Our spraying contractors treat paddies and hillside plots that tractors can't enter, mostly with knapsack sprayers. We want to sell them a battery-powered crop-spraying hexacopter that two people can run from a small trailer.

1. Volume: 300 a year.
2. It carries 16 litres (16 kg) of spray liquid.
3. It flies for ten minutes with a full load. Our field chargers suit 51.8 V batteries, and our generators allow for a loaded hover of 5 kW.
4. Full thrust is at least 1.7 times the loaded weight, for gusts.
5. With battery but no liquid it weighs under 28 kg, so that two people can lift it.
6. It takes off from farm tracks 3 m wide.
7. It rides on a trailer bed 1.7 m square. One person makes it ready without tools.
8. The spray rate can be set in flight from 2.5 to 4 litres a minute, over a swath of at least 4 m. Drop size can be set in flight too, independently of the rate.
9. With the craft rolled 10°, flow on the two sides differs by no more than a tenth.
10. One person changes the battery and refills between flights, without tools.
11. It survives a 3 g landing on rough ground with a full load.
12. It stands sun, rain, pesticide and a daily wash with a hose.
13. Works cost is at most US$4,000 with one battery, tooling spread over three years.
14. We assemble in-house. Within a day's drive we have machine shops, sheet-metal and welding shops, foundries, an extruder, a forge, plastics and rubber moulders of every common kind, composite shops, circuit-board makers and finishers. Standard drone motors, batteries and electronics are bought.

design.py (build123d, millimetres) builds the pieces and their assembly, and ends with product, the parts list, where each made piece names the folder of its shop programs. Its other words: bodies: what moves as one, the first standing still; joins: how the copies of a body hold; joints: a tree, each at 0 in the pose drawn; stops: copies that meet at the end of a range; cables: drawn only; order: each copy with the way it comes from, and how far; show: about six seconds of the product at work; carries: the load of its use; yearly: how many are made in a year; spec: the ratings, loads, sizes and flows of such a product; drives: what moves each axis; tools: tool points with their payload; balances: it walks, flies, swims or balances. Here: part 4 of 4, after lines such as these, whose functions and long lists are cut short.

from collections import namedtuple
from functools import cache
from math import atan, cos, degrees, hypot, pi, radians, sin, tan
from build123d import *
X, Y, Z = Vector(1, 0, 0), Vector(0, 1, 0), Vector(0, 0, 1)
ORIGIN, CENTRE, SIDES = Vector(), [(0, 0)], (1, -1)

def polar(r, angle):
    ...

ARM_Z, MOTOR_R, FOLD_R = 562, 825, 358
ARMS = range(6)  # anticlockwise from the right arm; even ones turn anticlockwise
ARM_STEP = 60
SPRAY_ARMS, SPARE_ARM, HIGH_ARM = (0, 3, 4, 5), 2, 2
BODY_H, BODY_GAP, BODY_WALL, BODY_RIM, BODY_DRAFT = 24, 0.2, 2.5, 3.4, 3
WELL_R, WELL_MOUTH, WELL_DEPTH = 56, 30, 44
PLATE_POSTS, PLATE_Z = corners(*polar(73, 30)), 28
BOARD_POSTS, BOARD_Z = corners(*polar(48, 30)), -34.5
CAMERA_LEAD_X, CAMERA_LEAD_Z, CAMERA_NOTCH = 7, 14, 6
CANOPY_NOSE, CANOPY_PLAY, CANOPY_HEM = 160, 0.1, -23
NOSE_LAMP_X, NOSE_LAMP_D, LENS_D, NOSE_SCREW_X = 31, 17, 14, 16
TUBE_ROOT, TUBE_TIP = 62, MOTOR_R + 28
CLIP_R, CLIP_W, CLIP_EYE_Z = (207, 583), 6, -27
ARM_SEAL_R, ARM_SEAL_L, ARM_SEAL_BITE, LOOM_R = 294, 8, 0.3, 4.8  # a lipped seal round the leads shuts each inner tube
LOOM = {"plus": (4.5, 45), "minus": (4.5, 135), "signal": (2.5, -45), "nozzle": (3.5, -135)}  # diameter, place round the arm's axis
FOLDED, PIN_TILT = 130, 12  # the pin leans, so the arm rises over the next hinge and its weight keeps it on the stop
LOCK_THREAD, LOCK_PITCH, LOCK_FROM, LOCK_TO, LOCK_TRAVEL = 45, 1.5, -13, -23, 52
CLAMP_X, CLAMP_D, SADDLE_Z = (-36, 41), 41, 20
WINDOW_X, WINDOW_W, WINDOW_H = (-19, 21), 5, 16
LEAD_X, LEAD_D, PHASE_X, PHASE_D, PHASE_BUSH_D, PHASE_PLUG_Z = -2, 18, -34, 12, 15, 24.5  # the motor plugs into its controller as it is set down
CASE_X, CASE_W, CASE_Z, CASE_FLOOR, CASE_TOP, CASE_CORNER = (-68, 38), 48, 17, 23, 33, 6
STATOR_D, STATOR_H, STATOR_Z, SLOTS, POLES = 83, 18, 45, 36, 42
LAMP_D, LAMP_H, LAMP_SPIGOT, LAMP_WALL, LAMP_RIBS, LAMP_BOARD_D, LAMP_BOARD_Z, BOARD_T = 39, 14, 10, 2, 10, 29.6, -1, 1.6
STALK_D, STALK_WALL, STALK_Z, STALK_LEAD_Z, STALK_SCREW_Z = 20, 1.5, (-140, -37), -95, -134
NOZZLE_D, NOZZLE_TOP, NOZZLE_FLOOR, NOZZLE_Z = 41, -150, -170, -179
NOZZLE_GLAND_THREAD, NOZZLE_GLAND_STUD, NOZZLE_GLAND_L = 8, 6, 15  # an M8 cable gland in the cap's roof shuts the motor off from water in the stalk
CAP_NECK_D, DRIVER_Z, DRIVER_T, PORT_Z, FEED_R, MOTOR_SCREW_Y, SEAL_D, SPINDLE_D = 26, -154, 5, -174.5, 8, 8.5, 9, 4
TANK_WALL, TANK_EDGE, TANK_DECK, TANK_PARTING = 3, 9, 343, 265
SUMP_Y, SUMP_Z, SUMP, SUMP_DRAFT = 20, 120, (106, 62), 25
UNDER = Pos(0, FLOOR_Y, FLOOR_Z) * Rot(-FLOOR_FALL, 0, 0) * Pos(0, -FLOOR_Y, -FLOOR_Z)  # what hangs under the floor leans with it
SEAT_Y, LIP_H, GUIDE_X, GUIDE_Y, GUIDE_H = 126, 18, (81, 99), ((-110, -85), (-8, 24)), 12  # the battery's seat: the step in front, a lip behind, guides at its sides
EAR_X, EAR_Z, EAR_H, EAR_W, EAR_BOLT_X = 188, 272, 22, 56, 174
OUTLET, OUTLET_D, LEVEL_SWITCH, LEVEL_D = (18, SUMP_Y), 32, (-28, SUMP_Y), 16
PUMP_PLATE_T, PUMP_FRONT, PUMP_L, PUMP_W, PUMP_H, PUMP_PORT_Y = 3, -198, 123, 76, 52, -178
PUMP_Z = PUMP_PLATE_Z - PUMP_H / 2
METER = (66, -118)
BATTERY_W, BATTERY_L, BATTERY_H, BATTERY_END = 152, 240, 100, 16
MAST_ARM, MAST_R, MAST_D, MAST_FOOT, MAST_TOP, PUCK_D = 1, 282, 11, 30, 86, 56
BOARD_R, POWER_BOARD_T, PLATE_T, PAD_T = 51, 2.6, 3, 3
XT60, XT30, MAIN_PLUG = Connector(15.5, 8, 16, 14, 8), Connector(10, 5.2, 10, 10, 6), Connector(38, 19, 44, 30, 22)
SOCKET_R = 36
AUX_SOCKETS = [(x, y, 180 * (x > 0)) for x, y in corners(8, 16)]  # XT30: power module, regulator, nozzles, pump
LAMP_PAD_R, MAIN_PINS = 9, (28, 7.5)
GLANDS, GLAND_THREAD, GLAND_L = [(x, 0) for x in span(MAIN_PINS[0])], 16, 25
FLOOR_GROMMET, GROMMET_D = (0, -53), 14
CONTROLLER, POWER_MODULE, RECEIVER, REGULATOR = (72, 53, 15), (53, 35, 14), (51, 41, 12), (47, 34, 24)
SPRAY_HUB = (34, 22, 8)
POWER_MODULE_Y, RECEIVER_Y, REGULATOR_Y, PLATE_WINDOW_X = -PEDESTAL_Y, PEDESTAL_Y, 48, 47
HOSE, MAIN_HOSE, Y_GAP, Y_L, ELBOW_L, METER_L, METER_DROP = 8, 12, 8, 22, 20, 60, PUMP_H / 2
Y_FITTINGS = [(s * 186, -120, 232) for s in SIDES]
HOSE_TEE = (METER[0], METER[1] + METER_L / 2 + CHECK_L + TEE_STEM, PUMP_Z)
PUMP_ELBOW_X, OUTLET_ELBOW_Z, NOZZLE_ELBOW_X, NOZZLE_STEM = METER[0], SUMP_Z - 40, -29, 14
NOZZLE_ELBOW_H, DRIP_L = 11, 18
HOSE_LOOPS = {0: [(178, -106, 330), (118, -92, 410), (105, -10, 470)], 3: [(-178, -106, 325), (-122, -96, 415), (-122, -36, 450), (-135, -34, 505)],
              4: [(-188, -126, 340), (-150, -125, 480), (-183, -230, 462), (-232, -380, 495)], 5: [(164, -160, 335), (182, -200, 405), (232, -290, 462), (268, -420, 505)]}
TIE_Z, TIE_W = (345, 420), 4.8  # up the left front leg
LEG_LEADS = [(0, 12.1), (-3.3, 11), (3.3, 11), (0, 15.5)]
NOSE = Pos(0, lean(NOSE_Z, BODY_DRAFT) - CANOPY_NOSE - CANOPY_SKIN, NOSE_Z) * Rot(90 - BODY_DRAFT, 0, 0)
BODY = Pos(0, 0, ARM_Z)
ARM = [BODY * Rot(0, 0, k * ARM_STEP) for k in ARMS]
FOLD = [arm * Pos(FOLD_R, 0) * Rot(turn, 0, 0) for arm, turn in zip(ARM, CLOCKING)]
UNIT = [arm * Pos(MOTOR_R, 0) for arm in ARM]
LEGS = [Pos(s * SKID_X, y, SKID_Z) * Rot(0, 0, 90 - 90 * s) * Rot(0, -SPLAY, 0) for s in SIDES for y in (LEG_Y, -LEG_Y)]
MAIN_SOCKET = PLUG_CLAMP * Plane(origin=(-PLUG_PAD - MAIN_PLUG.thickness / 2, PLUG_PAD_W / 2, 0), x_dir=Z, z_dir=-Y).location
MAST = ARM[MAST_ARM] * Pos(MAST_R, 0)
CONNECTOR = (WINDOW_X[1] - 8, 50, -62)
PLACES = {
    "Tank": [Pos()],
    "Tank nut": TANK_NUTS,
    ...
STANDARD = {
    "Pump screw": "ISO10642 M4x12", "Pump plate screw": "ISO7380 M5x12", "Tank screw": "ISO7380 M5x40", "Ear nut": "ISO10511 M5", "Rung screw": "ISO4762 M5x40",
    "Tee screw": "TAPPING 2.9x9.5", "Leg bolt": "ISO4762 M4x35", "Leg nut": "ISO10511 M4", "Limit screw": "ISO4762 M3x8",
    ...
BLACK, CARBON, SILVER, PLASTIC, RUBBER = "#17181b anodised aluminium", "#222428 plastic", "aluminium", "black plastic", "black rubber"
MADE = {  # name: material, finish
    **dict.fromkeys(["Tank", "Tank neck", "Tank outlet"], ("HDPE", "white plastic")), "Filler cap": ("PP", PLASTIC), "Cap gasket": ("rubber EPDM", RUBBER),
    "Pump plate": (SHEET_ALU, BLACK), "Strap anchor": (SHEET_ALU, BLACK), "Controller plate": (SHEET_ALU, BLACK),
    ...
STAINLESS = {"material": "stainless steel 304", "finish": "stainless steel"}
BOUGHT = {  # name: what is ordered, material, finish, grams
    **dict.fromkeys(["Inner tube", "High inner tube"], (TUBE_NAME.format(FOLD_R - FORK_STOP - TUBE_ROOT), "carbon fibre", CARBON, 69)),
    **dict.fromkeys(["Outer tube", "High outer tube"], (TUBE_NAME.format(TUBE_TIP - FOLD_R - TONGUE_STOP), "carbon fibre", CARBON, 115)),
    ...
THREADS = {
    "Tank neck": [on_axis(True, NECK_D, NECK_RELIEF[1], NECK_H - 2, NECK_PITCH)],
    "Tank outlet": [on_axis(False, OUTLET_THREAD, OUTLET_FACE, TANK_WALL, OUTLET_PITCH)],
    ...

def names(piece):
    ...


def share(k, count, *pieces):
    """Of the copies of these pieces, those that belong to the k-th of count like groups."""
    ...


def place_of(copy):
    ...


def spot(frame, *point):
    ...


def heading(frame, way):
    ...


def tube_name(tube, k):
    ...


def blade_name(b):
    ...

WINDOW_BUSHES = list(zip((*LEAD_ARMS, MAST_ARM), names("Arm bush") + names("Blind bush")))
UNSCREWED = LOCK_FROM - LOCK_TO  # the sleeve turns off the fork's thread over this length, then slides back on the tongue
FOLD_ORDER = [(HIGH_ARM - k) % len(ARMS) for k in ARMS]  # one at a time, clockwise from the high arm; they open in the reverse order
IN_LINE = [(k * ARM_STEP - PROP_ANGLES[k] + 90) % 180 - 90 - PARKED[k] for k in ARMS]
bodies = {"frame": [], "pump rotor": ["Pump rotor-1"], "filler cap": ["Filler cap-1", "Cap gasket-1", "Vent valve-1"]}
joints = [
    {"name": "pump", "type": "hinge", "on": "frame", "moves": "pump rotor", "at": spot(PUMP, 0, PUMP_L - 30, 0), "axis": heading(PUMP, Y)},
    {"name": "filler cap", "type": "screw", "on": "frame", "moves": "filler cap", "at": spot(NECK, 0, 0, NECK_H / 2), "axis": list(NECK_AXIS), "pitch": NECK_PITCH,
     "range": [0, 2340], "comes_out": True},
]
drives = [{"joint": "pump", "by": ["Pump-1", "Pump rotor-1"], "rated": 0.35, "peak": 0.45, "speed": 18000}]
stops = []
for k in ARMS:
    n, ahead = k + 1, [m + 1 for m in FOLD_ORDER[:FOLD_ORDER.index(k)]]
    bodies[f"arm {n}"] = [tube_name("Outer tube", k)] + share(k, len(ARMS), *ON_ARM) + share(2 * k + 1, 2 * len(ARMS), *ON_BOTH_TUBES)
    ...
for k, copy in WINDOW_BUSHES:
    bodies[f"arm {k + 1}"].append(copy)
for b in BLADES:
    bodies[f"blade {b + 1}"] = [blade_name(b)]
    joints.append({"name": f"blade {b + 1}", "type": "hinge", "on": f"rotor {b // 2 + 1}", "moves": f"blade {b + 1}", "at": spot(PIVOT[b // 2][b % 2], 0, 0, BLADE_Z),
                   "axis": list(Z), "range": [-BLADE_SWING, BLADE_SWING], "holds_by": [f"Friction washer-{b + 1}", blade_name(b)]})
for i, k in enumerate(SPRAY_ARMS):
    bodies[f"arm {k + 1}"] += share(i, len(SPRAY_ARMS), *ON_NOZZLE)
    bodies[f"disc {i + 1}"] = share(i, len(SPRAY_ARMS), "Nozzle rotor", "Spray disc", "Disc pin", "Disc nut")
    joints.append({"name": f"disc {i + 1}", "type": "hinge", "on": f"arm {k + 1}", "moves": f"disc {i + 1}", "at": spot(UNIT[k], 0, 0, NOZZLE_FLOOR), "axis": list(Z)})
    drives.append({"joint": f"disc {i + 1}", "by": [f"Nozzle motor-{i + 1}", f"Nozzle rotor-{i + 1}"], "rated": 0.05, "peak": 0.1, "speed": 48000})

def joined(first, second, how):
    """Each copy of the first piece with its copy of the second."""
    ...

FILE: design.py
joins = [join for rule in [
    ("Tank neck", "Tank", "weld"), ("Tank outlet", "Tank", "weld"),
    ("Level seal", "Tank", "press"),  # the switch's own nut swells it in the hole
    # A push-in stem is held by the port's collet and sealed by its O-ring
    ("Outlet elbow", "Outlet strainer", "press"), ("Pump inlet", "Pump", "press"), ("Pump elbow", "Pump", "press"), ("Check valve", "Flow meter", "press"),
    ("Hose tee", "Check valve", "press"),
    # A plug is held by its sprung contacts
    ("Motor plug", "Motor socket", "press"), ("Outlet plug", "Outlet socket", "press"), ("Phase plug", "Speed controller", "press"),
    ("Battery plug", "Battery socket", "snap"),
    ("Tank nut", "Tank", "press"), ("Board insert", "Lower body", "press"), ("Plate insert", "Upper body", "press"),  # knurled, and melted in
    ("Arm fuse", "Distribution board", "solder"), ("Motor socket", "Distribution board", "solder"), ("Outlet socket", "Distribution board", "solder"),
    ("Vent valve", "Filler cap", "snap"), ("Floor grommet", "Lower body", "snap"), ("Phase bush", "Controller lid", "snap"), ("Stalk bush", "Nozzle stalk", "snap"),
    ("Cap gasket", "Filler cap", "press"), ("Skid sleeve", "Skid", "press"), ("Lead bush", "Controller case", "press"), ("Nozzle root", "Nozzle stalk", "press"),
    ("Hinge pin", "Hinge fork", "press"), ("Magnet ring", "Motor bell", "press"), ("Bearing inner ring", "Motor shaft", "press"),
    ("Nozzle seal", "Nozzle housing", "press"), ("Disc pin", "Nozzle rotor", "press"),
    ("Shaft screw", "Motor shaft", "glue"),  # threadlocker, as on every screw that has no lock nut and goes into metal; only these are listed
    ("Battery end", "Battery", "glue"),  # the pack is bought whole, with its ends fixed by its maker
    ("Stator", "Motor base", "glue"), ("Bearing outer ring", "Motor base", "glue"), ("Speed controller", "Controller case", "glue"), ("Lamp board", "Lamp cap", "glue"),
    ("Phase plug", "Motor base", "glue"), ("Nozzle driver", "Nozzle motor", "glue"), ("Camera", "Nose housing", "glue"), ("Nose lamp", "Nose housing", "glue"),
    # Adhesive tape, which peels off for a change
    ("Antenna", "Mast", "glue"), ("Well gasket", "Lower body", "glue"), ("Controller pad", "Controller plate", "glue"), ("Flight controller", "Controller pad", "glue"),
    ("Spray hub", "Controller plate", "glue"), ("Power module", "Upper body", "glue"), ("Receiver", "Upper body", "glue"), ("Canopy seal", "Canopy", "glue"),
] for join in joined(*rule)]
joins += [[f"Hinge collar-{2 * k + i}", f"{half}-{k + 1}", "clamp"] for k in ARMS for i, half in ((1, "Hinge fork"), (2, "Hinge tongue"))]
joins += [[f"Hose clip-{2 * k + i}", tube_name(tube, k), "press"] for k in ARMS for i, tube in ((1, "Inner tube"), (2, "Outer tube"))]
joins += [[f"{piece}-{k + 1}", tube_name(tube, k), how] for k in ARMS
          for piece, tube, how in (("Arm grommet", "Inner tube", "press"), ("Arm seal", "Inner tube", "press"), ("Motor clamp", "Outer tube", "clamp"))]
joins += [[copy, tube_name("Outer tube", k), "snap"] for k, copy in WINDOW_BUSHES]
joins += [["Mast clamp-1", tube_name("Inner tube", MAST_ARM), "clamp"], ["Plug clamp-1", "Leg-3", "clamp"], *[[tie, "Leg-4", "clamp"] for tie in names("Leg tie")]]


# ---- Order of assembly; each way is given in the piece's own axes
def put(what, way=Z, travel=60):
    """Steps for one copy, or for all copies of a piece; those that come the same way go in together."""
    steps = {}
    for copy in names(what) if what in PLACES else [what]:
        side = tuple(round(v, 6) for v in heading(place_of(copy), way))
        steps.setdefault(side, {"put": [], "from": list(side), "travel": travel})["put"].append(copy)
    return list(steps.values())


def in_turn(*pieces, way=Z, travel=60):
    return [step for piece in pieces for step in put(piece, way, travel)]


def group(name, first, steps, way, travel=60):
    """Built aside on its first copy, then brought in."""
    return [{"group": name, "steps": [{"put": first}, *steps]}, {"put": [f"@{name}"], "from": heading(place_of(first[0]), way), "travel": travel}]


def together(copies_, way, travel=60):
    return [{"put": copies_, "from": list(way), "travel": travel}]


order = [
    {"put": ["Tank-1"]}, *in_turn("Tank nut", "Tank neck"),
    *in_turn("Tank outlet", "Outlet seal", "Outlet strainer", "Outlet elbow", way=-Z), *together(["Level switch-1", "Level seal-1"], -Z),
    *group("pump", ["Pump-1", "Pump rotor-1", "Pump cover-1"],
           [*put("Pump inlet", -X), *put("Pump elbow", X), *put("Pump plate"), *put("Flow meter", -Z), *put("Pump screw")], -Z),
    *put("Pump plate screw"), *put("Check valve"), *put("Hose tee", Y, 14), *put("Y fitting", -Z), *put("Hose union"), *put("Neck strainer", Z, 90),
    *group("filler cap", ["Filler cap-1"], [*put("Cap gasket", -Z), *put("Vent valve")], Z),
    *in_turn("Ear spacer", "Tank bracket", "Tank screw", "Ear washer", "Ear nut"), *put("Leg", -Z, 320), *put("Rung", X), *put("Rung screw"),
    *[step for i, s in enumerate(SIDES) for step in
      group(f"skid {i + 1}", [f"Skid-{i + 1}"], [*put(f"Skid tee-{2 * i + 1}", s * Y, 230), *put(f"Skid tee-{2 * i + 2}", -s * Y, 230)], Y)],
    *put("Tee screw"), *put("Skid sleeve", Z, 180), *in_turn(*names("Leg tie"), "Plug clamp", travel=220), *put("Plug clamp screw"),
    *put("Battery socket", Y), *put("Socket screw"), *put("Leg socket"), *in_turn("Leg bolt", "Leg nut", "Limit screw", travel=40),
    *group("lower body", ["Lower body-1"], in_turn("Board insert", "Floor grommet", "Gland", "Gland nut", "Well gasket"), -Z), *in_turn("Leg washer", "Leg socket screw"),
    *group("board", ["Distribution board-1"], in_turn("Arm fuse", "Motor socket", "Outlet socket"), Z), *put("Board screw"),
    *in_turn("Inner tube", "High inner tube", way=-X), *put("Arm seal"),
    *group("upper body", ["Upper body-1"], put("Plate insert"), Z),
    *in_turn("Body washer", "Body screw", "Body nut", "Crush sleeve", "Arm washer", "Arm bolt", "Arm nut", "Motor plug", "Outlet plug"),
    *put("Arm grommet", Z, 240), *in_turn(*names("Hose clip")[0::2], "Mast clamp", travel=160), *put("Mast screw"),
]
for k in ARMS:
    n, pair = k + 1, (2 * k + 1, 2 * k + 2)
    lower, upper = [[f"Bearing outer ring-{i}", f"Bearing inner ring-{i}"] for i in pair]
    order += [
        *group(f"hinge {n}", [f"Hinge fork-{n}"],
               [*put(f"Hinge tongue-{n}", -Z), *put(f"Hinge pin-{n}"), *put(f"Hinge collar-{pair[0]}", -Z), *put(f"Drag ring-{n}", -Z, 90),
                *put(f"Lock sleeve-{n}", Z, 130), *put(f"Hinge collar-{pair[1]}")], Z),
        *put(tube_name("Outer tube", k), Z, 90), *put(f"Hose clip-{pair[1]}", Z, 300), *put(f"Motor clamp-{n}", X, 90),
        *group(f"lamp {n}", [f"Lamp cap-{n}"], put(f"Lamp board-{n}", -Z), Z),
        *put(f"Controller case-{n}"), *together(share(k, len(ARMS), "Case screw"), Z),
        *in_turn(f"Lead bush-{n}", f"Speed controller-{n}", f"Controller lid-{n}", f"Phase bush-{n}"), *together(share(k, len(ARMS), "Lid screw"), Z),
        *group(f"spindle {n}", [f"Motor base-{n}"],
               [*in_turn(f"Phase plug-{n}", f"Stator-{n}"), *together(upper, -Z), *in_turn(f"Bearing spacer-{n}", f"Shaft spacer-{n}", way=-Z), *together(lower, -Z),
                *put(f"Motor shaft-{n}"), *put(f"Shaft washer-{n}", -Z), *put(f"Shaft screw-{n}")], Z),
        *together(share(k, len(ARMS), "Motor screw"), Z), *group(f"bell {n}", [f"Motor bell-{n}"], put(f"Magnet ring-{n}", -Z), Z),
        *group(f"propeller {n}", [f"Hub-{n}"],
               [*together(share(k, len(ARMS), "Blade washer"), Z), *together([blade_name(i - 1) for i in pair], Z),
                *together(share(k, len(ARMS), "Friction washer"), Z), *put(f"Hub plate-{n}"),
                *together(share(k, len(ARMS), "Blade bolt"), Z), *together(share(k, len(ARMS), "Blade nut"), -Z)], Z),
    ]
order += in_turn("Hub screw", "Collar screw", "Hinge side screw", "Clamp screw", "Clamp side screw", travel=40)
for i in range(len(SPRAY_ARMS)):
    n = i + 1
    order += group(f"nozzle {n}", [f"Nozzle housing-{n}"], [
        *put(f"Nozzle seal-{n}"), *together(share(i, len(SPRAY_ARMS), "Screw ring"), Z),
        *together([f"Nozzle motor-{n}", f"Nozzle rotor-{n}"], Z, 70), *put(f"Nozzle elbow-{n}", -X), *put(f"Nozzle shroud-{n}", -Z),
        *together(share(i, len(SPRAY_ARMS), "Shroud screw"), -Z), *put(f"Disc pin-{n}", Z, 12), *put(f"Spray disc-{n}", -Z), *put(f"Disc nut-{n}"),
        *put(f"Nozzle driver-{n}"), *group(f"nozzle cap {n}", [f"Nozzle cap-{n}"], [*put(f"Cap ring-{n}", -Z), *put(f"Nozzle gland-{n}")], Z),
        *in_turn(*share(i, len(SPRAY_ARMS), "Cap screw", "Drip valve", "Nozzle stalk", "Stalk screw")),
        *group(f"nozzle mount {n}", [f"Nozzle mount-{n}"], put(f"Nozzle root-{n}"), Z), *in_turn(f"Stalk bolt-{n}", f"Stalk nut-{n}")], -Z)
order += [
    *put("Mount screw"), *in_turn("Arm bush", "Stalk bush", "Blind bush", travel=20), *put("Nozzle plug", Y),
    *in_turn("Mast", "Antenna"), *group("deck", ["Controller plate-1"], put("Spray hub", -Z), Z),
    *in_turn("Plate screw", "Controller pad", "Flight controller", "Regulator", "Regulator screw", "Power module", "Receiver"),
    *group("canopy", ["Canopy-1"], [*put("Canopy seal", -Z, 70), *group("nose", ["Nose housing-1"], in_turn("Camera", "Nose lamp", way=-Z), Z), *put("Nose screw")], Z, 110),
    *put("Canopy screw"), *[{"put": pack, "path": [[0, 0, LIP_H + 1], [0, 380, 0]]} for pack in (["Battery-1", *names("Battery end")], ["Battery strap-1"])],
    *in_turn("Strap anchor", "Anchor screw"), *put("Battery plug", Z, 25),
]


# ---- Cables and hoses
def cable(d, finish, *stretches):
    """Each stretch is (body, frame, points); the cable runs straight between the points and rounds each corner."""
    way = [(body, Vector(spot(frame, *point))) for body, frame, points in stretches for point in points]
    legs = [b - a for (_, a), (_, b) in zip(way, way[1:])]
    through = [[way[0][0], list(way[0][1]), list(legs[0].normalized())]]
    for i, ((body, corner), before, after) in enumerate(zip(way[1:], legs, legs[1:])):
        cut = min(before.length * (0.47 if i else 0.95), after.length * (0.47 if i < len(legs) - 2 else 0.95), 9 * d)
        through += [[body, list(corner + leg.normalized() * (s * cut)), list(leg.normalized())] for s, leg in ((-1, before), (1, after))]
    return {"d": d, "finish": finish, "through": through + [[way[-1][0], list(way[-1][1]), list(legs[-1].normalized())]]}


def through_fold(k, lead):
    """A lead's way through a knuckle, and two loose turns beyond it: about 45 mm of slack for the 34 that a full fold takes."""
    angle = LOOM[lead][1]
    place = polar(LOOM_R, angle)
    coil = [(FOLD_R + 130 + 20 * i, *polar(15, angle + 90 * i)) for i in range(9)]
    return ("frame", ARM[k], [(FOLD_R - 120, *place)]), (f"arm {k + 1}", ARM[k], [(FOLD_R + 100, *place), *coil, (FOLD_R + 315, *place)])


# Supply rails
#   51.8 V (58.8 full, 49 at landing): battery, 20 Ah; 100 A in a loaded hover, 310 A with all controllers at their limit. Two 25 mm2 leads run from the latched
#   anti-spark plug, which is the cut-off, through two glands to the distribution board. They have no fuse, since one that blew would bring the craft down.
#   Each arm's plus lead has its own on the board: 80 A, against its controller's limit of 50 A. The four outlets' small fuses are still to be added.
#   12 V, 6 A: regulator, from a fused outlet; camera and nose lamps. The camera's second lead takes its signal to the receiver.
#   5 V, 3 A: power module, from a fused outlet; flight controller, and through it receiver, antenna, flow meter and level switch.
# Drives and sensors
#   Rotors 1 to 6: an 80 A speed controller in each case; a 6 mm2 pair and a signal lead inside the arm, sleeved at the fold; a lead to the lamp board.
#   The stator's three tails are soldered to the phase plug before both are bonded to the base.
#   Discs 1 to 4, 1 A each: a 3 A driver on each motor; the spray hub joins a fused outlet and the flight controller's pulses in four-core leads, through arm, plug and stalk.
#   Pump: its own driver, 2.5 A; power from a fused outlet and pulses from the flight controller, through the floor grommet, as are the leads of meter, switch and antenna.
#   That grommet and the controller lids are bedded in silicone.
#   There are no brakes or encoders, and no stop button on the craft: a guarded switch on the pilot's radio stops all rotors before the plug is pulled.
RED, PALE, WORLD = "red rubber", "#e6e4dc plastic", Pos()
MOTOR_PLUG_TOP, PLUG_TOP = [BOARD_Z + POWER_BOARD_T + size.socket + size.plug for size in (XT60, XT30)]
PORT_X, PORT_Y, PORT_H = CONTROLLER[0] / 2, CONTROLLER[1] / 2, PLATE_Z + PLATE_T + PAD_T + CONTROLLER[2] / 2
HUB_PORT_H = PLATE_Z - SPRAY_HUB[2] / 2
cables = []
for k in ARMS:
    arm, side = f"arm {k + 1}", 1 if k in (0, 1, 5) else -1
    port_y = polar(22, k * ARM_STEP)[1]
    for s, colour, lead in ((1, RED, "plus"), (-1, RUBBER, "minus")):
        cables.append(cable(LOOM[lead][0], colour,
                            ("frame", ARM[k], [(SOCKET_R, s * 3.6, MOTOR_PLUG_TOP), (SOCKET_R, s * 3.6, 14), (TUBE_ROOT + 6, s * 8, 7), (TUBE_ROOT + 50, s * 8, 6)]),
                            *through_fold(k, lead), (arm, UNIT[k], [(LEAD_X, s * 3, -1), (LEAD_X, s * 3, CASE_FLOOR)])))
    cables.append(cable(2.5, "white rubber", ("frame", BODY, [(side * PORT_X, port_y, PORT_H), (side * PLATE_WINDOW_X, port_y, PORT_H), (side * PLATE_WINDOW_X, port_y, 22)]),
                        ("frame", ARM[k], [(WELL_R - 10, 11, 1), (TUBE_ROOT + 50, 8, -3)]),
                        *through_fold(k, "signal"), (arm, UNIT[k], [(LEAD_X - 5.5, 0, -5), (LEAD_X - 5.5, 0, CASE_FLOOR)])))
    cables += [cable(3.5, colour, (arm, UNIT[k] * Pos(PHASE_X, 0), [(*polar(2.3, 120 * i), z) for z in (CASE_TOP - 1, STATOR_Z)]))
               for i, colour in enumerate((RED, "yellow rubber", "blue rubber"))]
    cables += [cable(1.2, colour, (arm, UNIT[k], [(LEAD_X + 5, y, CASE_FLOOR), (LEAD_X + 5, y, LAMP_PAD_R), (CLAMP_X[1] + LAMP_BOARD_Z, y, LAMP_PAD_R)]))
               for y, colour in ((1, RED), (-1, RUBBER))]
    cables.append(cable(15, RUBBER, ("frame", FOLD[k], [(-40, 0, 0)]), (arm, FOLD[k], [(50, 0, 0)])))  # braided sleeve
    if k not in SPRAY_ARMS:
        continue
    x, y, z = CONNECTOR
    window = WINDOW_X[1]
    cables += [
        cable(3.5, RUBBER, ("frame", BODY, [(side * SPRAY_HUB[0] / 2, port_y / 3, HUB_PORT_H), (side * 28, port_y / 3, HUB_PORT_H)]),
              ("frame", ARM[k], [(WELL_R - 10, -11, 1), (TUBE_ROOT + 50, -8, -3)]),
              *through_fold(k, "nozzle"), (arm, UNIT[k], [(-120, -8, -2), (window, -8, 0), (window, y - 8, 0), (x, y, z + 40), (x, y, z + 16)])),
        cable(3.5, RUBBER, (arm, UNIT[k], [(x, y, z - 16), (x - 3, y, STALK_LEAD_Z - 3), (0, 26, STALK_LEAD_Z), (0, -3, STALK_LEAD_Z),
                                           (0, 0, STALK_Z[0] + NOZZLE_GLAND_L + 5), (0, 0, DRIVER_Z + DRIVER_T)])),
        *[cable(1, RUBBER, (arm, UNIT[k], [(10, y, DRIVER_Z + 3), (13, y, DRIVER_Z + 3), (13, y, DRIVER_Z)])) for y in (-2, 0, 2)],
    ]
    branch = Vector(Y_FITTINGS[side < 0]) + (0, Y_GAP if k % 3 == 0 else -Y_GAP, 0)
    clipped = [(CLIP_R[0] - 35, 0, CLIP_EYE_Z), (CLIP_R[0] + 35, 0, CLIP_EYE_Z), (FOLD_R - 70, 14, -30)] if k % 3 == 0 else []
    cables.append(cable(HOSE, PALE, ("frame", WORLD, [branch, branch + 2 * Y_L * Z, *HOSE_LOOPS[k]]), ("frame", ARM[k], clipped),
                        (arm, ARM[k], [(FOLD_R + 130, 14, -30)][:len(clipped)] + [(CLIP_R[1] - 35, 0, CLIP_EYE_Z), (CLIP_R[1] + 105, 0, CLIP_EYE_Z)]),
                        (arm, UNIT[k], [(NOZZLE_ELBOW_X - 6, 0, -105), (NOZZLE_ELBOW_X, 0, PORT_Z + NOZZLE_ELBOW_H + DRIP_L)])))
    if k % 3 == 0:  # a loose cord hangs at the lock of each side arm
        cables.append(cable(4, RUBBER, (arm, FOLD[k], [(25, -side * 22, 6), (23, -side * 26, -24), (4, -side * 8, -54), (-14, 0, -40), (-10, 0, -28)])))
cables.append(cable(3.5, RUBBER, (f"arm {SPARE_ARM + 1}", UNIT[SPARE_ARM], [(WINDOW_X[1], 0, 0), (WINDOW_X[1], 34, 0), (5, 46, -4), (-60, 34, -20), (-120, 24, -75), (-200, 8, -60),
                                                     (CLIP_R[1] - MOTOR_R + 25, 0, CLIP_EYE_Z), (CLIP_R[1] - MOTOR_R, 0, CLIP_EYE_Z)])))  # a spare nozzle lead, tied back

MODULE_H, GROMMET_Y = BODY_H + 7, FLOOR_GROMMET[1]
BATTERY_LEAD_Z, UNDER_WELL = TANK_DECK + BATTERY_H - 35, -WELL_DEPTH - 14
MAIN_PLUG_END, MAIN_LEAD_Z = MAIN_PLUG.socket + MAIN_PLUG.plug, -WELL_DEPTH - GLAND_L - 27


def down_the_leg(i):
    """From under the well to the tank's floor, tied to the left front leg."""
    return (("frame", Pos(0, -3.5 * i), [(-66, -72, 509)]), ("frame", LEGS[3], [(*LEG_LEADS[i], z) for z in (TIE_Z[1] + 55, TIE_Z[0] - 28)]),
            ("frame", Pos(0, -3.5 * i), [(-198, -94, 278), (-196, -89, 245), (-150, -90, 160)]))


cables += [
    # board to socket, and plug to battery
    *[cable(9, colour, ("frame", BODY, [*[(*gland, z) for z in (BOARD_Z, -WELL_DEPTH, MAIN_LEAD_Z)], *aside]), ("frame", MAIN_SOCKET, [(x, 0, -back), (x, 0, 0)]))
      for gland, colour, x, back, aside in zip(GLANDS, (RED, RUBBER), (9, -9), (45, 72), ([], [(-50, -20, MAIN_LEAD_Z)]))],
    *[cable(9, colour, ("frame", MAIN_SOCKET, [(x, 0, MAIN_PLUG_END), (x, 0, MAIN_PLUG_END + 45 + x)]),
            ("frame", WORLD, [(-135 - x, 172 + x, BATTERY_LEAD_Z), (-135 - x, 85 - x, BATTERY_LEAD_Z), (-BATTERY_W / 2, 85 - x, BATTERY_LEAD_Z)]))
      for x, colour in ((9, RED), (-9, RUBBER))],
    # power module, regulator, receiver, camera and lamps, antenna
    cable(3.5, RED, ("frame", BODY, [(*AUX_SOCKETS[0][:2], PLUG_TOP), (*AUX_SOCKETS[0][:2], 18), (8, -46, 18), (8, -60, MODULE_H), (8, POWER_MODULE_Y + POWER_MODULE[1] / 2, MODULE_H)])),
    cable(3, "white rubber", ("frame", BODY, [(-10, POWER_MODULE_Y + POWER_MODULE[1] / 2, MODULE_H), (-10, -66, MODULE_H), (-10, -44, PORT_H), (-10, -PORT_Y, PORT_H)])),
    cable(3.5, RED, ("frame", BODY, [(*AUX_SOCKETS[1][:2], PLUG_TOP), (*AUX_SOCKETS[1][:2], 16), (-52, 10, 16), (-52, 10, 44), (-52, REGULATOR_Y, 44), (-REGULATOR[0] / 2, REGULATOR_Y, 44)])),
    cable(2.5, "orange rubber", ("frame", BODY, [(-18, RECEIVER_Y - RECEIVER[1] / 2, MODULE_H), (-30, 68, PORT_H), (-30, PORT_Y, PORT_H)])),
    *[cable(2.5, RUBBER, ("frame", BODY, [*start, (58 + x, -70, 38), (36 + x, -136, 31), (CAMERA_LEAD_X + x, -141, 31), (CAMERA_LEAD_X + x, -141, CAMERA_LEAD_Z + 1),
                                          (CAMERA_LEAD_X + x, -CANOPY_NOSE - 4, CAMERA_LEAD_Z + 1), (CAMERA_LEAD_X + x, -CANOPY_NOSE - 10, CAMERA_LEAD_Z - 2)]))
      for x, start in ((-1.4, [(REGULATOR[0] / 2, REGULATOR_Y, 44), (56, REGULATOR_Y, 44)]), (1.4, [(RECEIVER[0] / 2, RECEIVER_Y, MODULE_H), (60, RECEIVER_Y, 38)]))],
    *[cable(1.5, RUBBER, ("frame", BODY * NOSE, [(s * 10, -6, 9), (s * (NOSE_LAMP_X - 8), -6, 9)])) for s in SIDES],
    cable(3, RUBBER, ("frame", MAST, [(-16, 0, MAST_TOP), (-22, 0, MAST_TOP - 16)]),
          ("frame", ARM[MAST_ARM], [(238, 6, 26), (234, 26, 0), (226, 0, CLIP_EYE_Z), (CLIP_R[0] - 20, 0, CLIP_EYE_Z)]),
          ("frame", BODY, [(66, 60, -42), (50, GROMMET_Y, UNDER_WELL), *[(0, GROMMET_Y - 3.6, z) for z in (UNDER_WELL, BOARD_Z, PORT_H + 5)], (6, -PORT_Y, PORT_H + 5)])),
    # spray hub, pump, flow meter and level switch
    cable(3.5, RED, ("frame", BODY, [(*AUX_SOCKETS[2][:2], PLUG_TOP), (*AUX_SOCKETS[2][:2], 8), (-8, -5, 12), (-8, -5, PLATE_Z - SPRAY_HUB[2])])),
    cable(2, "white rubber", ("frame", BODY, [(-PORT_X, 7, PORT_H), (2 - PLATE_WINDOW_X, 7, PORT_H), (2 - PLATE_WINDOW_X, 7, HUB_PORT_H), (-SPRAY_HUB[0] / 2, 7, HUB_PORT_H)])),
    cable(4, RUBBER, ("frame", BODY, [(*AUX_SOCKETS[3][:2], PLUG_TOP), (*AUX_SOCKETS[3][:2], 15), *[(2, GROMMET_Y + 2.5, z) for z in (15, BOARD_Z, UNDER_WELL)]]),
          *down_the_leg(0), ("frame", UNDER, [(-80, -100, PUMP_Z - 10), (-23, -100, PUMP_Z)])),
    *[cable(2.5, RUBBER, ("frame", BODY, [(x, -PORT_Y, PORT_H + y), *[(x, GROMMET_Y + y, z) for z in (PORT_H + y, BOARD_Z, UNDER_WELL)]]),
            *down_the_leg(i + 1), ("frame", frame, end))
      for i, (x, y, frame, end) in enumerate([
          (-2.5, 2, UNDER, [(-80, -110, PUMP_Z - 10), (-23, -110, PUMP_Z)]),
          (-3.2, -1.5, UNDER, [(-70, -62, 168), (METER[0], -62, 171), (METER[0], METER[1] + 16, 171)]),
          (3.2, -1.5, WORLD, [(-90, SUMP_Y, SUMP_Z - 5), (LEVEL_SWITCH[0] - 11, SUMP_Y, SUMP_Z - 5)])])],
    # hoses: tank to pump, pump to meter, tee to the two Y fittings
    cable(MAIN_HOSE, PALE, ("frame", WORLD, [(OUTLET[0] - ELBOW_L, SUMP_Y, OUTLET_ELBOW_Z), (-70, SUMP_Y, OUTLET_ELBOW_Z)]),
          ("frame", UNDER, [(-125, -70, PUMP_Z - 14), (-125, PUMP_PORT_Y, PUMP_Z), (-PUMP_W / 2 - ELBOW_L, PUMP_PORT_Y, PUMP_Z)])),
    cable(MAIN_HOSE, PALE, ("frame", UNDER, [(PUMP_ELBOW_X, PUMP_PORT_Y + ELBOW_L, PUMP_Z), (METER[0], METER[1] - METER_L / 2, PUMP_Z)])),
    *[cable(MAIN_HOSE, PALE, ("frame", UNDER, [Vector(HOSE_TEE) + s * ELBOW_L * X, (s * 125, HOSE_TEE[1], PUMP_Z + 8)]), ("frame", WORLD, [(x, y, PUMP_Z + 8), (x, y, z)]))
      for s, (x, y, z) in zip(SIDES, Y_FITTINGS)],
]


def for_all(joint, values):
    return {f"{joint} {i + 1}": value for i, value in enumerate(values)}


def sleeves(travel):
    return {f"lock {k + 1}.{part}": value for k in ARMS for part, value in (("slide", travel), ("turn", 360 * min(travel, UNSCREWED) / LOCK_PITCH))}


product = {
    "name": "Six-rotor crop sprayer, 16 L",
    "yearly": 300,
    "pieces": {
        **{name: {"folder": name.lower().replace(" ", "_"), "material": material, "finish": finish} for name, (material, finish) in MADE.items()},
        **{name: {"bought": bought, "material": material, "finish": finish, "grams": grams} for name, (bought, material, finish, grams) in BOUGHT.items()},
        **{name: {"bought": size, **(STAINLESS if size.startswith(("ISO", "TAPPING")) else {})} for name, size in STANDARD.items()},
        **{name: {"bought": "BEARING 6901"} for name in ("Bearing inner ring", "Bearing outer ring")},
    },
    "bodies": bodies,
    "joins": joins,
    "joints": joints,
    "stops": stops,
    "drives": drives,
    "tools": [{"on": "Tank-1", "at": [0, 0, EAR_Z], "payload_kg": 16}],  # the liquid
    "balances": True,  # it flies
    "cables": cables,
    "order": order,
    "show": [
        {"move": {**for_all("rotor", [IN_LINE[k] + 1080 * (-1) ** k for k in ARMS]), **for_all("disc", [2160] * 4), "pump": 1440}, "seconds": 2.5, "steady": True},
        {"move": sleeves(UNSCREWED), "seconds": 0.4},
        {"move": sleeves(LOCK_TRAVEL), "seconds": 0.2},
        *[{"move": {f"fold {k + 1}": FOLDED}, "seconds": 0.4} for k in FOLD_ORDER],
        *[{"move": {f"fold {k + 1}": 0}, "seconds": 0.3} for k in reversed(FOLD_ORDER)],
        {"move": sleeves(UNSCREWED), "seconds": 0.2},
        {"move": sleeves(0), "seconds": 0.3},
    ],
    "carries": [{"on": ["Tank-1"], "newtons": 220}],  # liquid and battery
    "spec": {"grams": 23100, "volts": 51.8, "watts": 5000, "run_hours": 0.17,
             "loads": [{"in": copy, "bar": 0.02} for copy in ("Tank-1", "Filler cap-1")],  # the tank is vented
             "flows": [{"of": "water", "bar": 0.02, "in": [*OUTLET, SUMP_Z + 10], "out": [OUTLET[0] + 2 - ELBOW_L, OUTLET[1], OUTLET_ELBOW_Z], "bore": 6},
                       {"of": "water", "bar": 2.5, "in": spot(UNIT[0], NOZZLE_ELBOW_X, 0, PORT_Z + NOZZLE_ELBOW_H + DRIP_L - 2),
                        "out": spot(UNIT[0], -FEED_R - 1, 0, NOZZLE_Z), "bore": 1.2}]},
}
for name, threads in THREADS.items():
    product["pieces"][name]["threads"] = threads
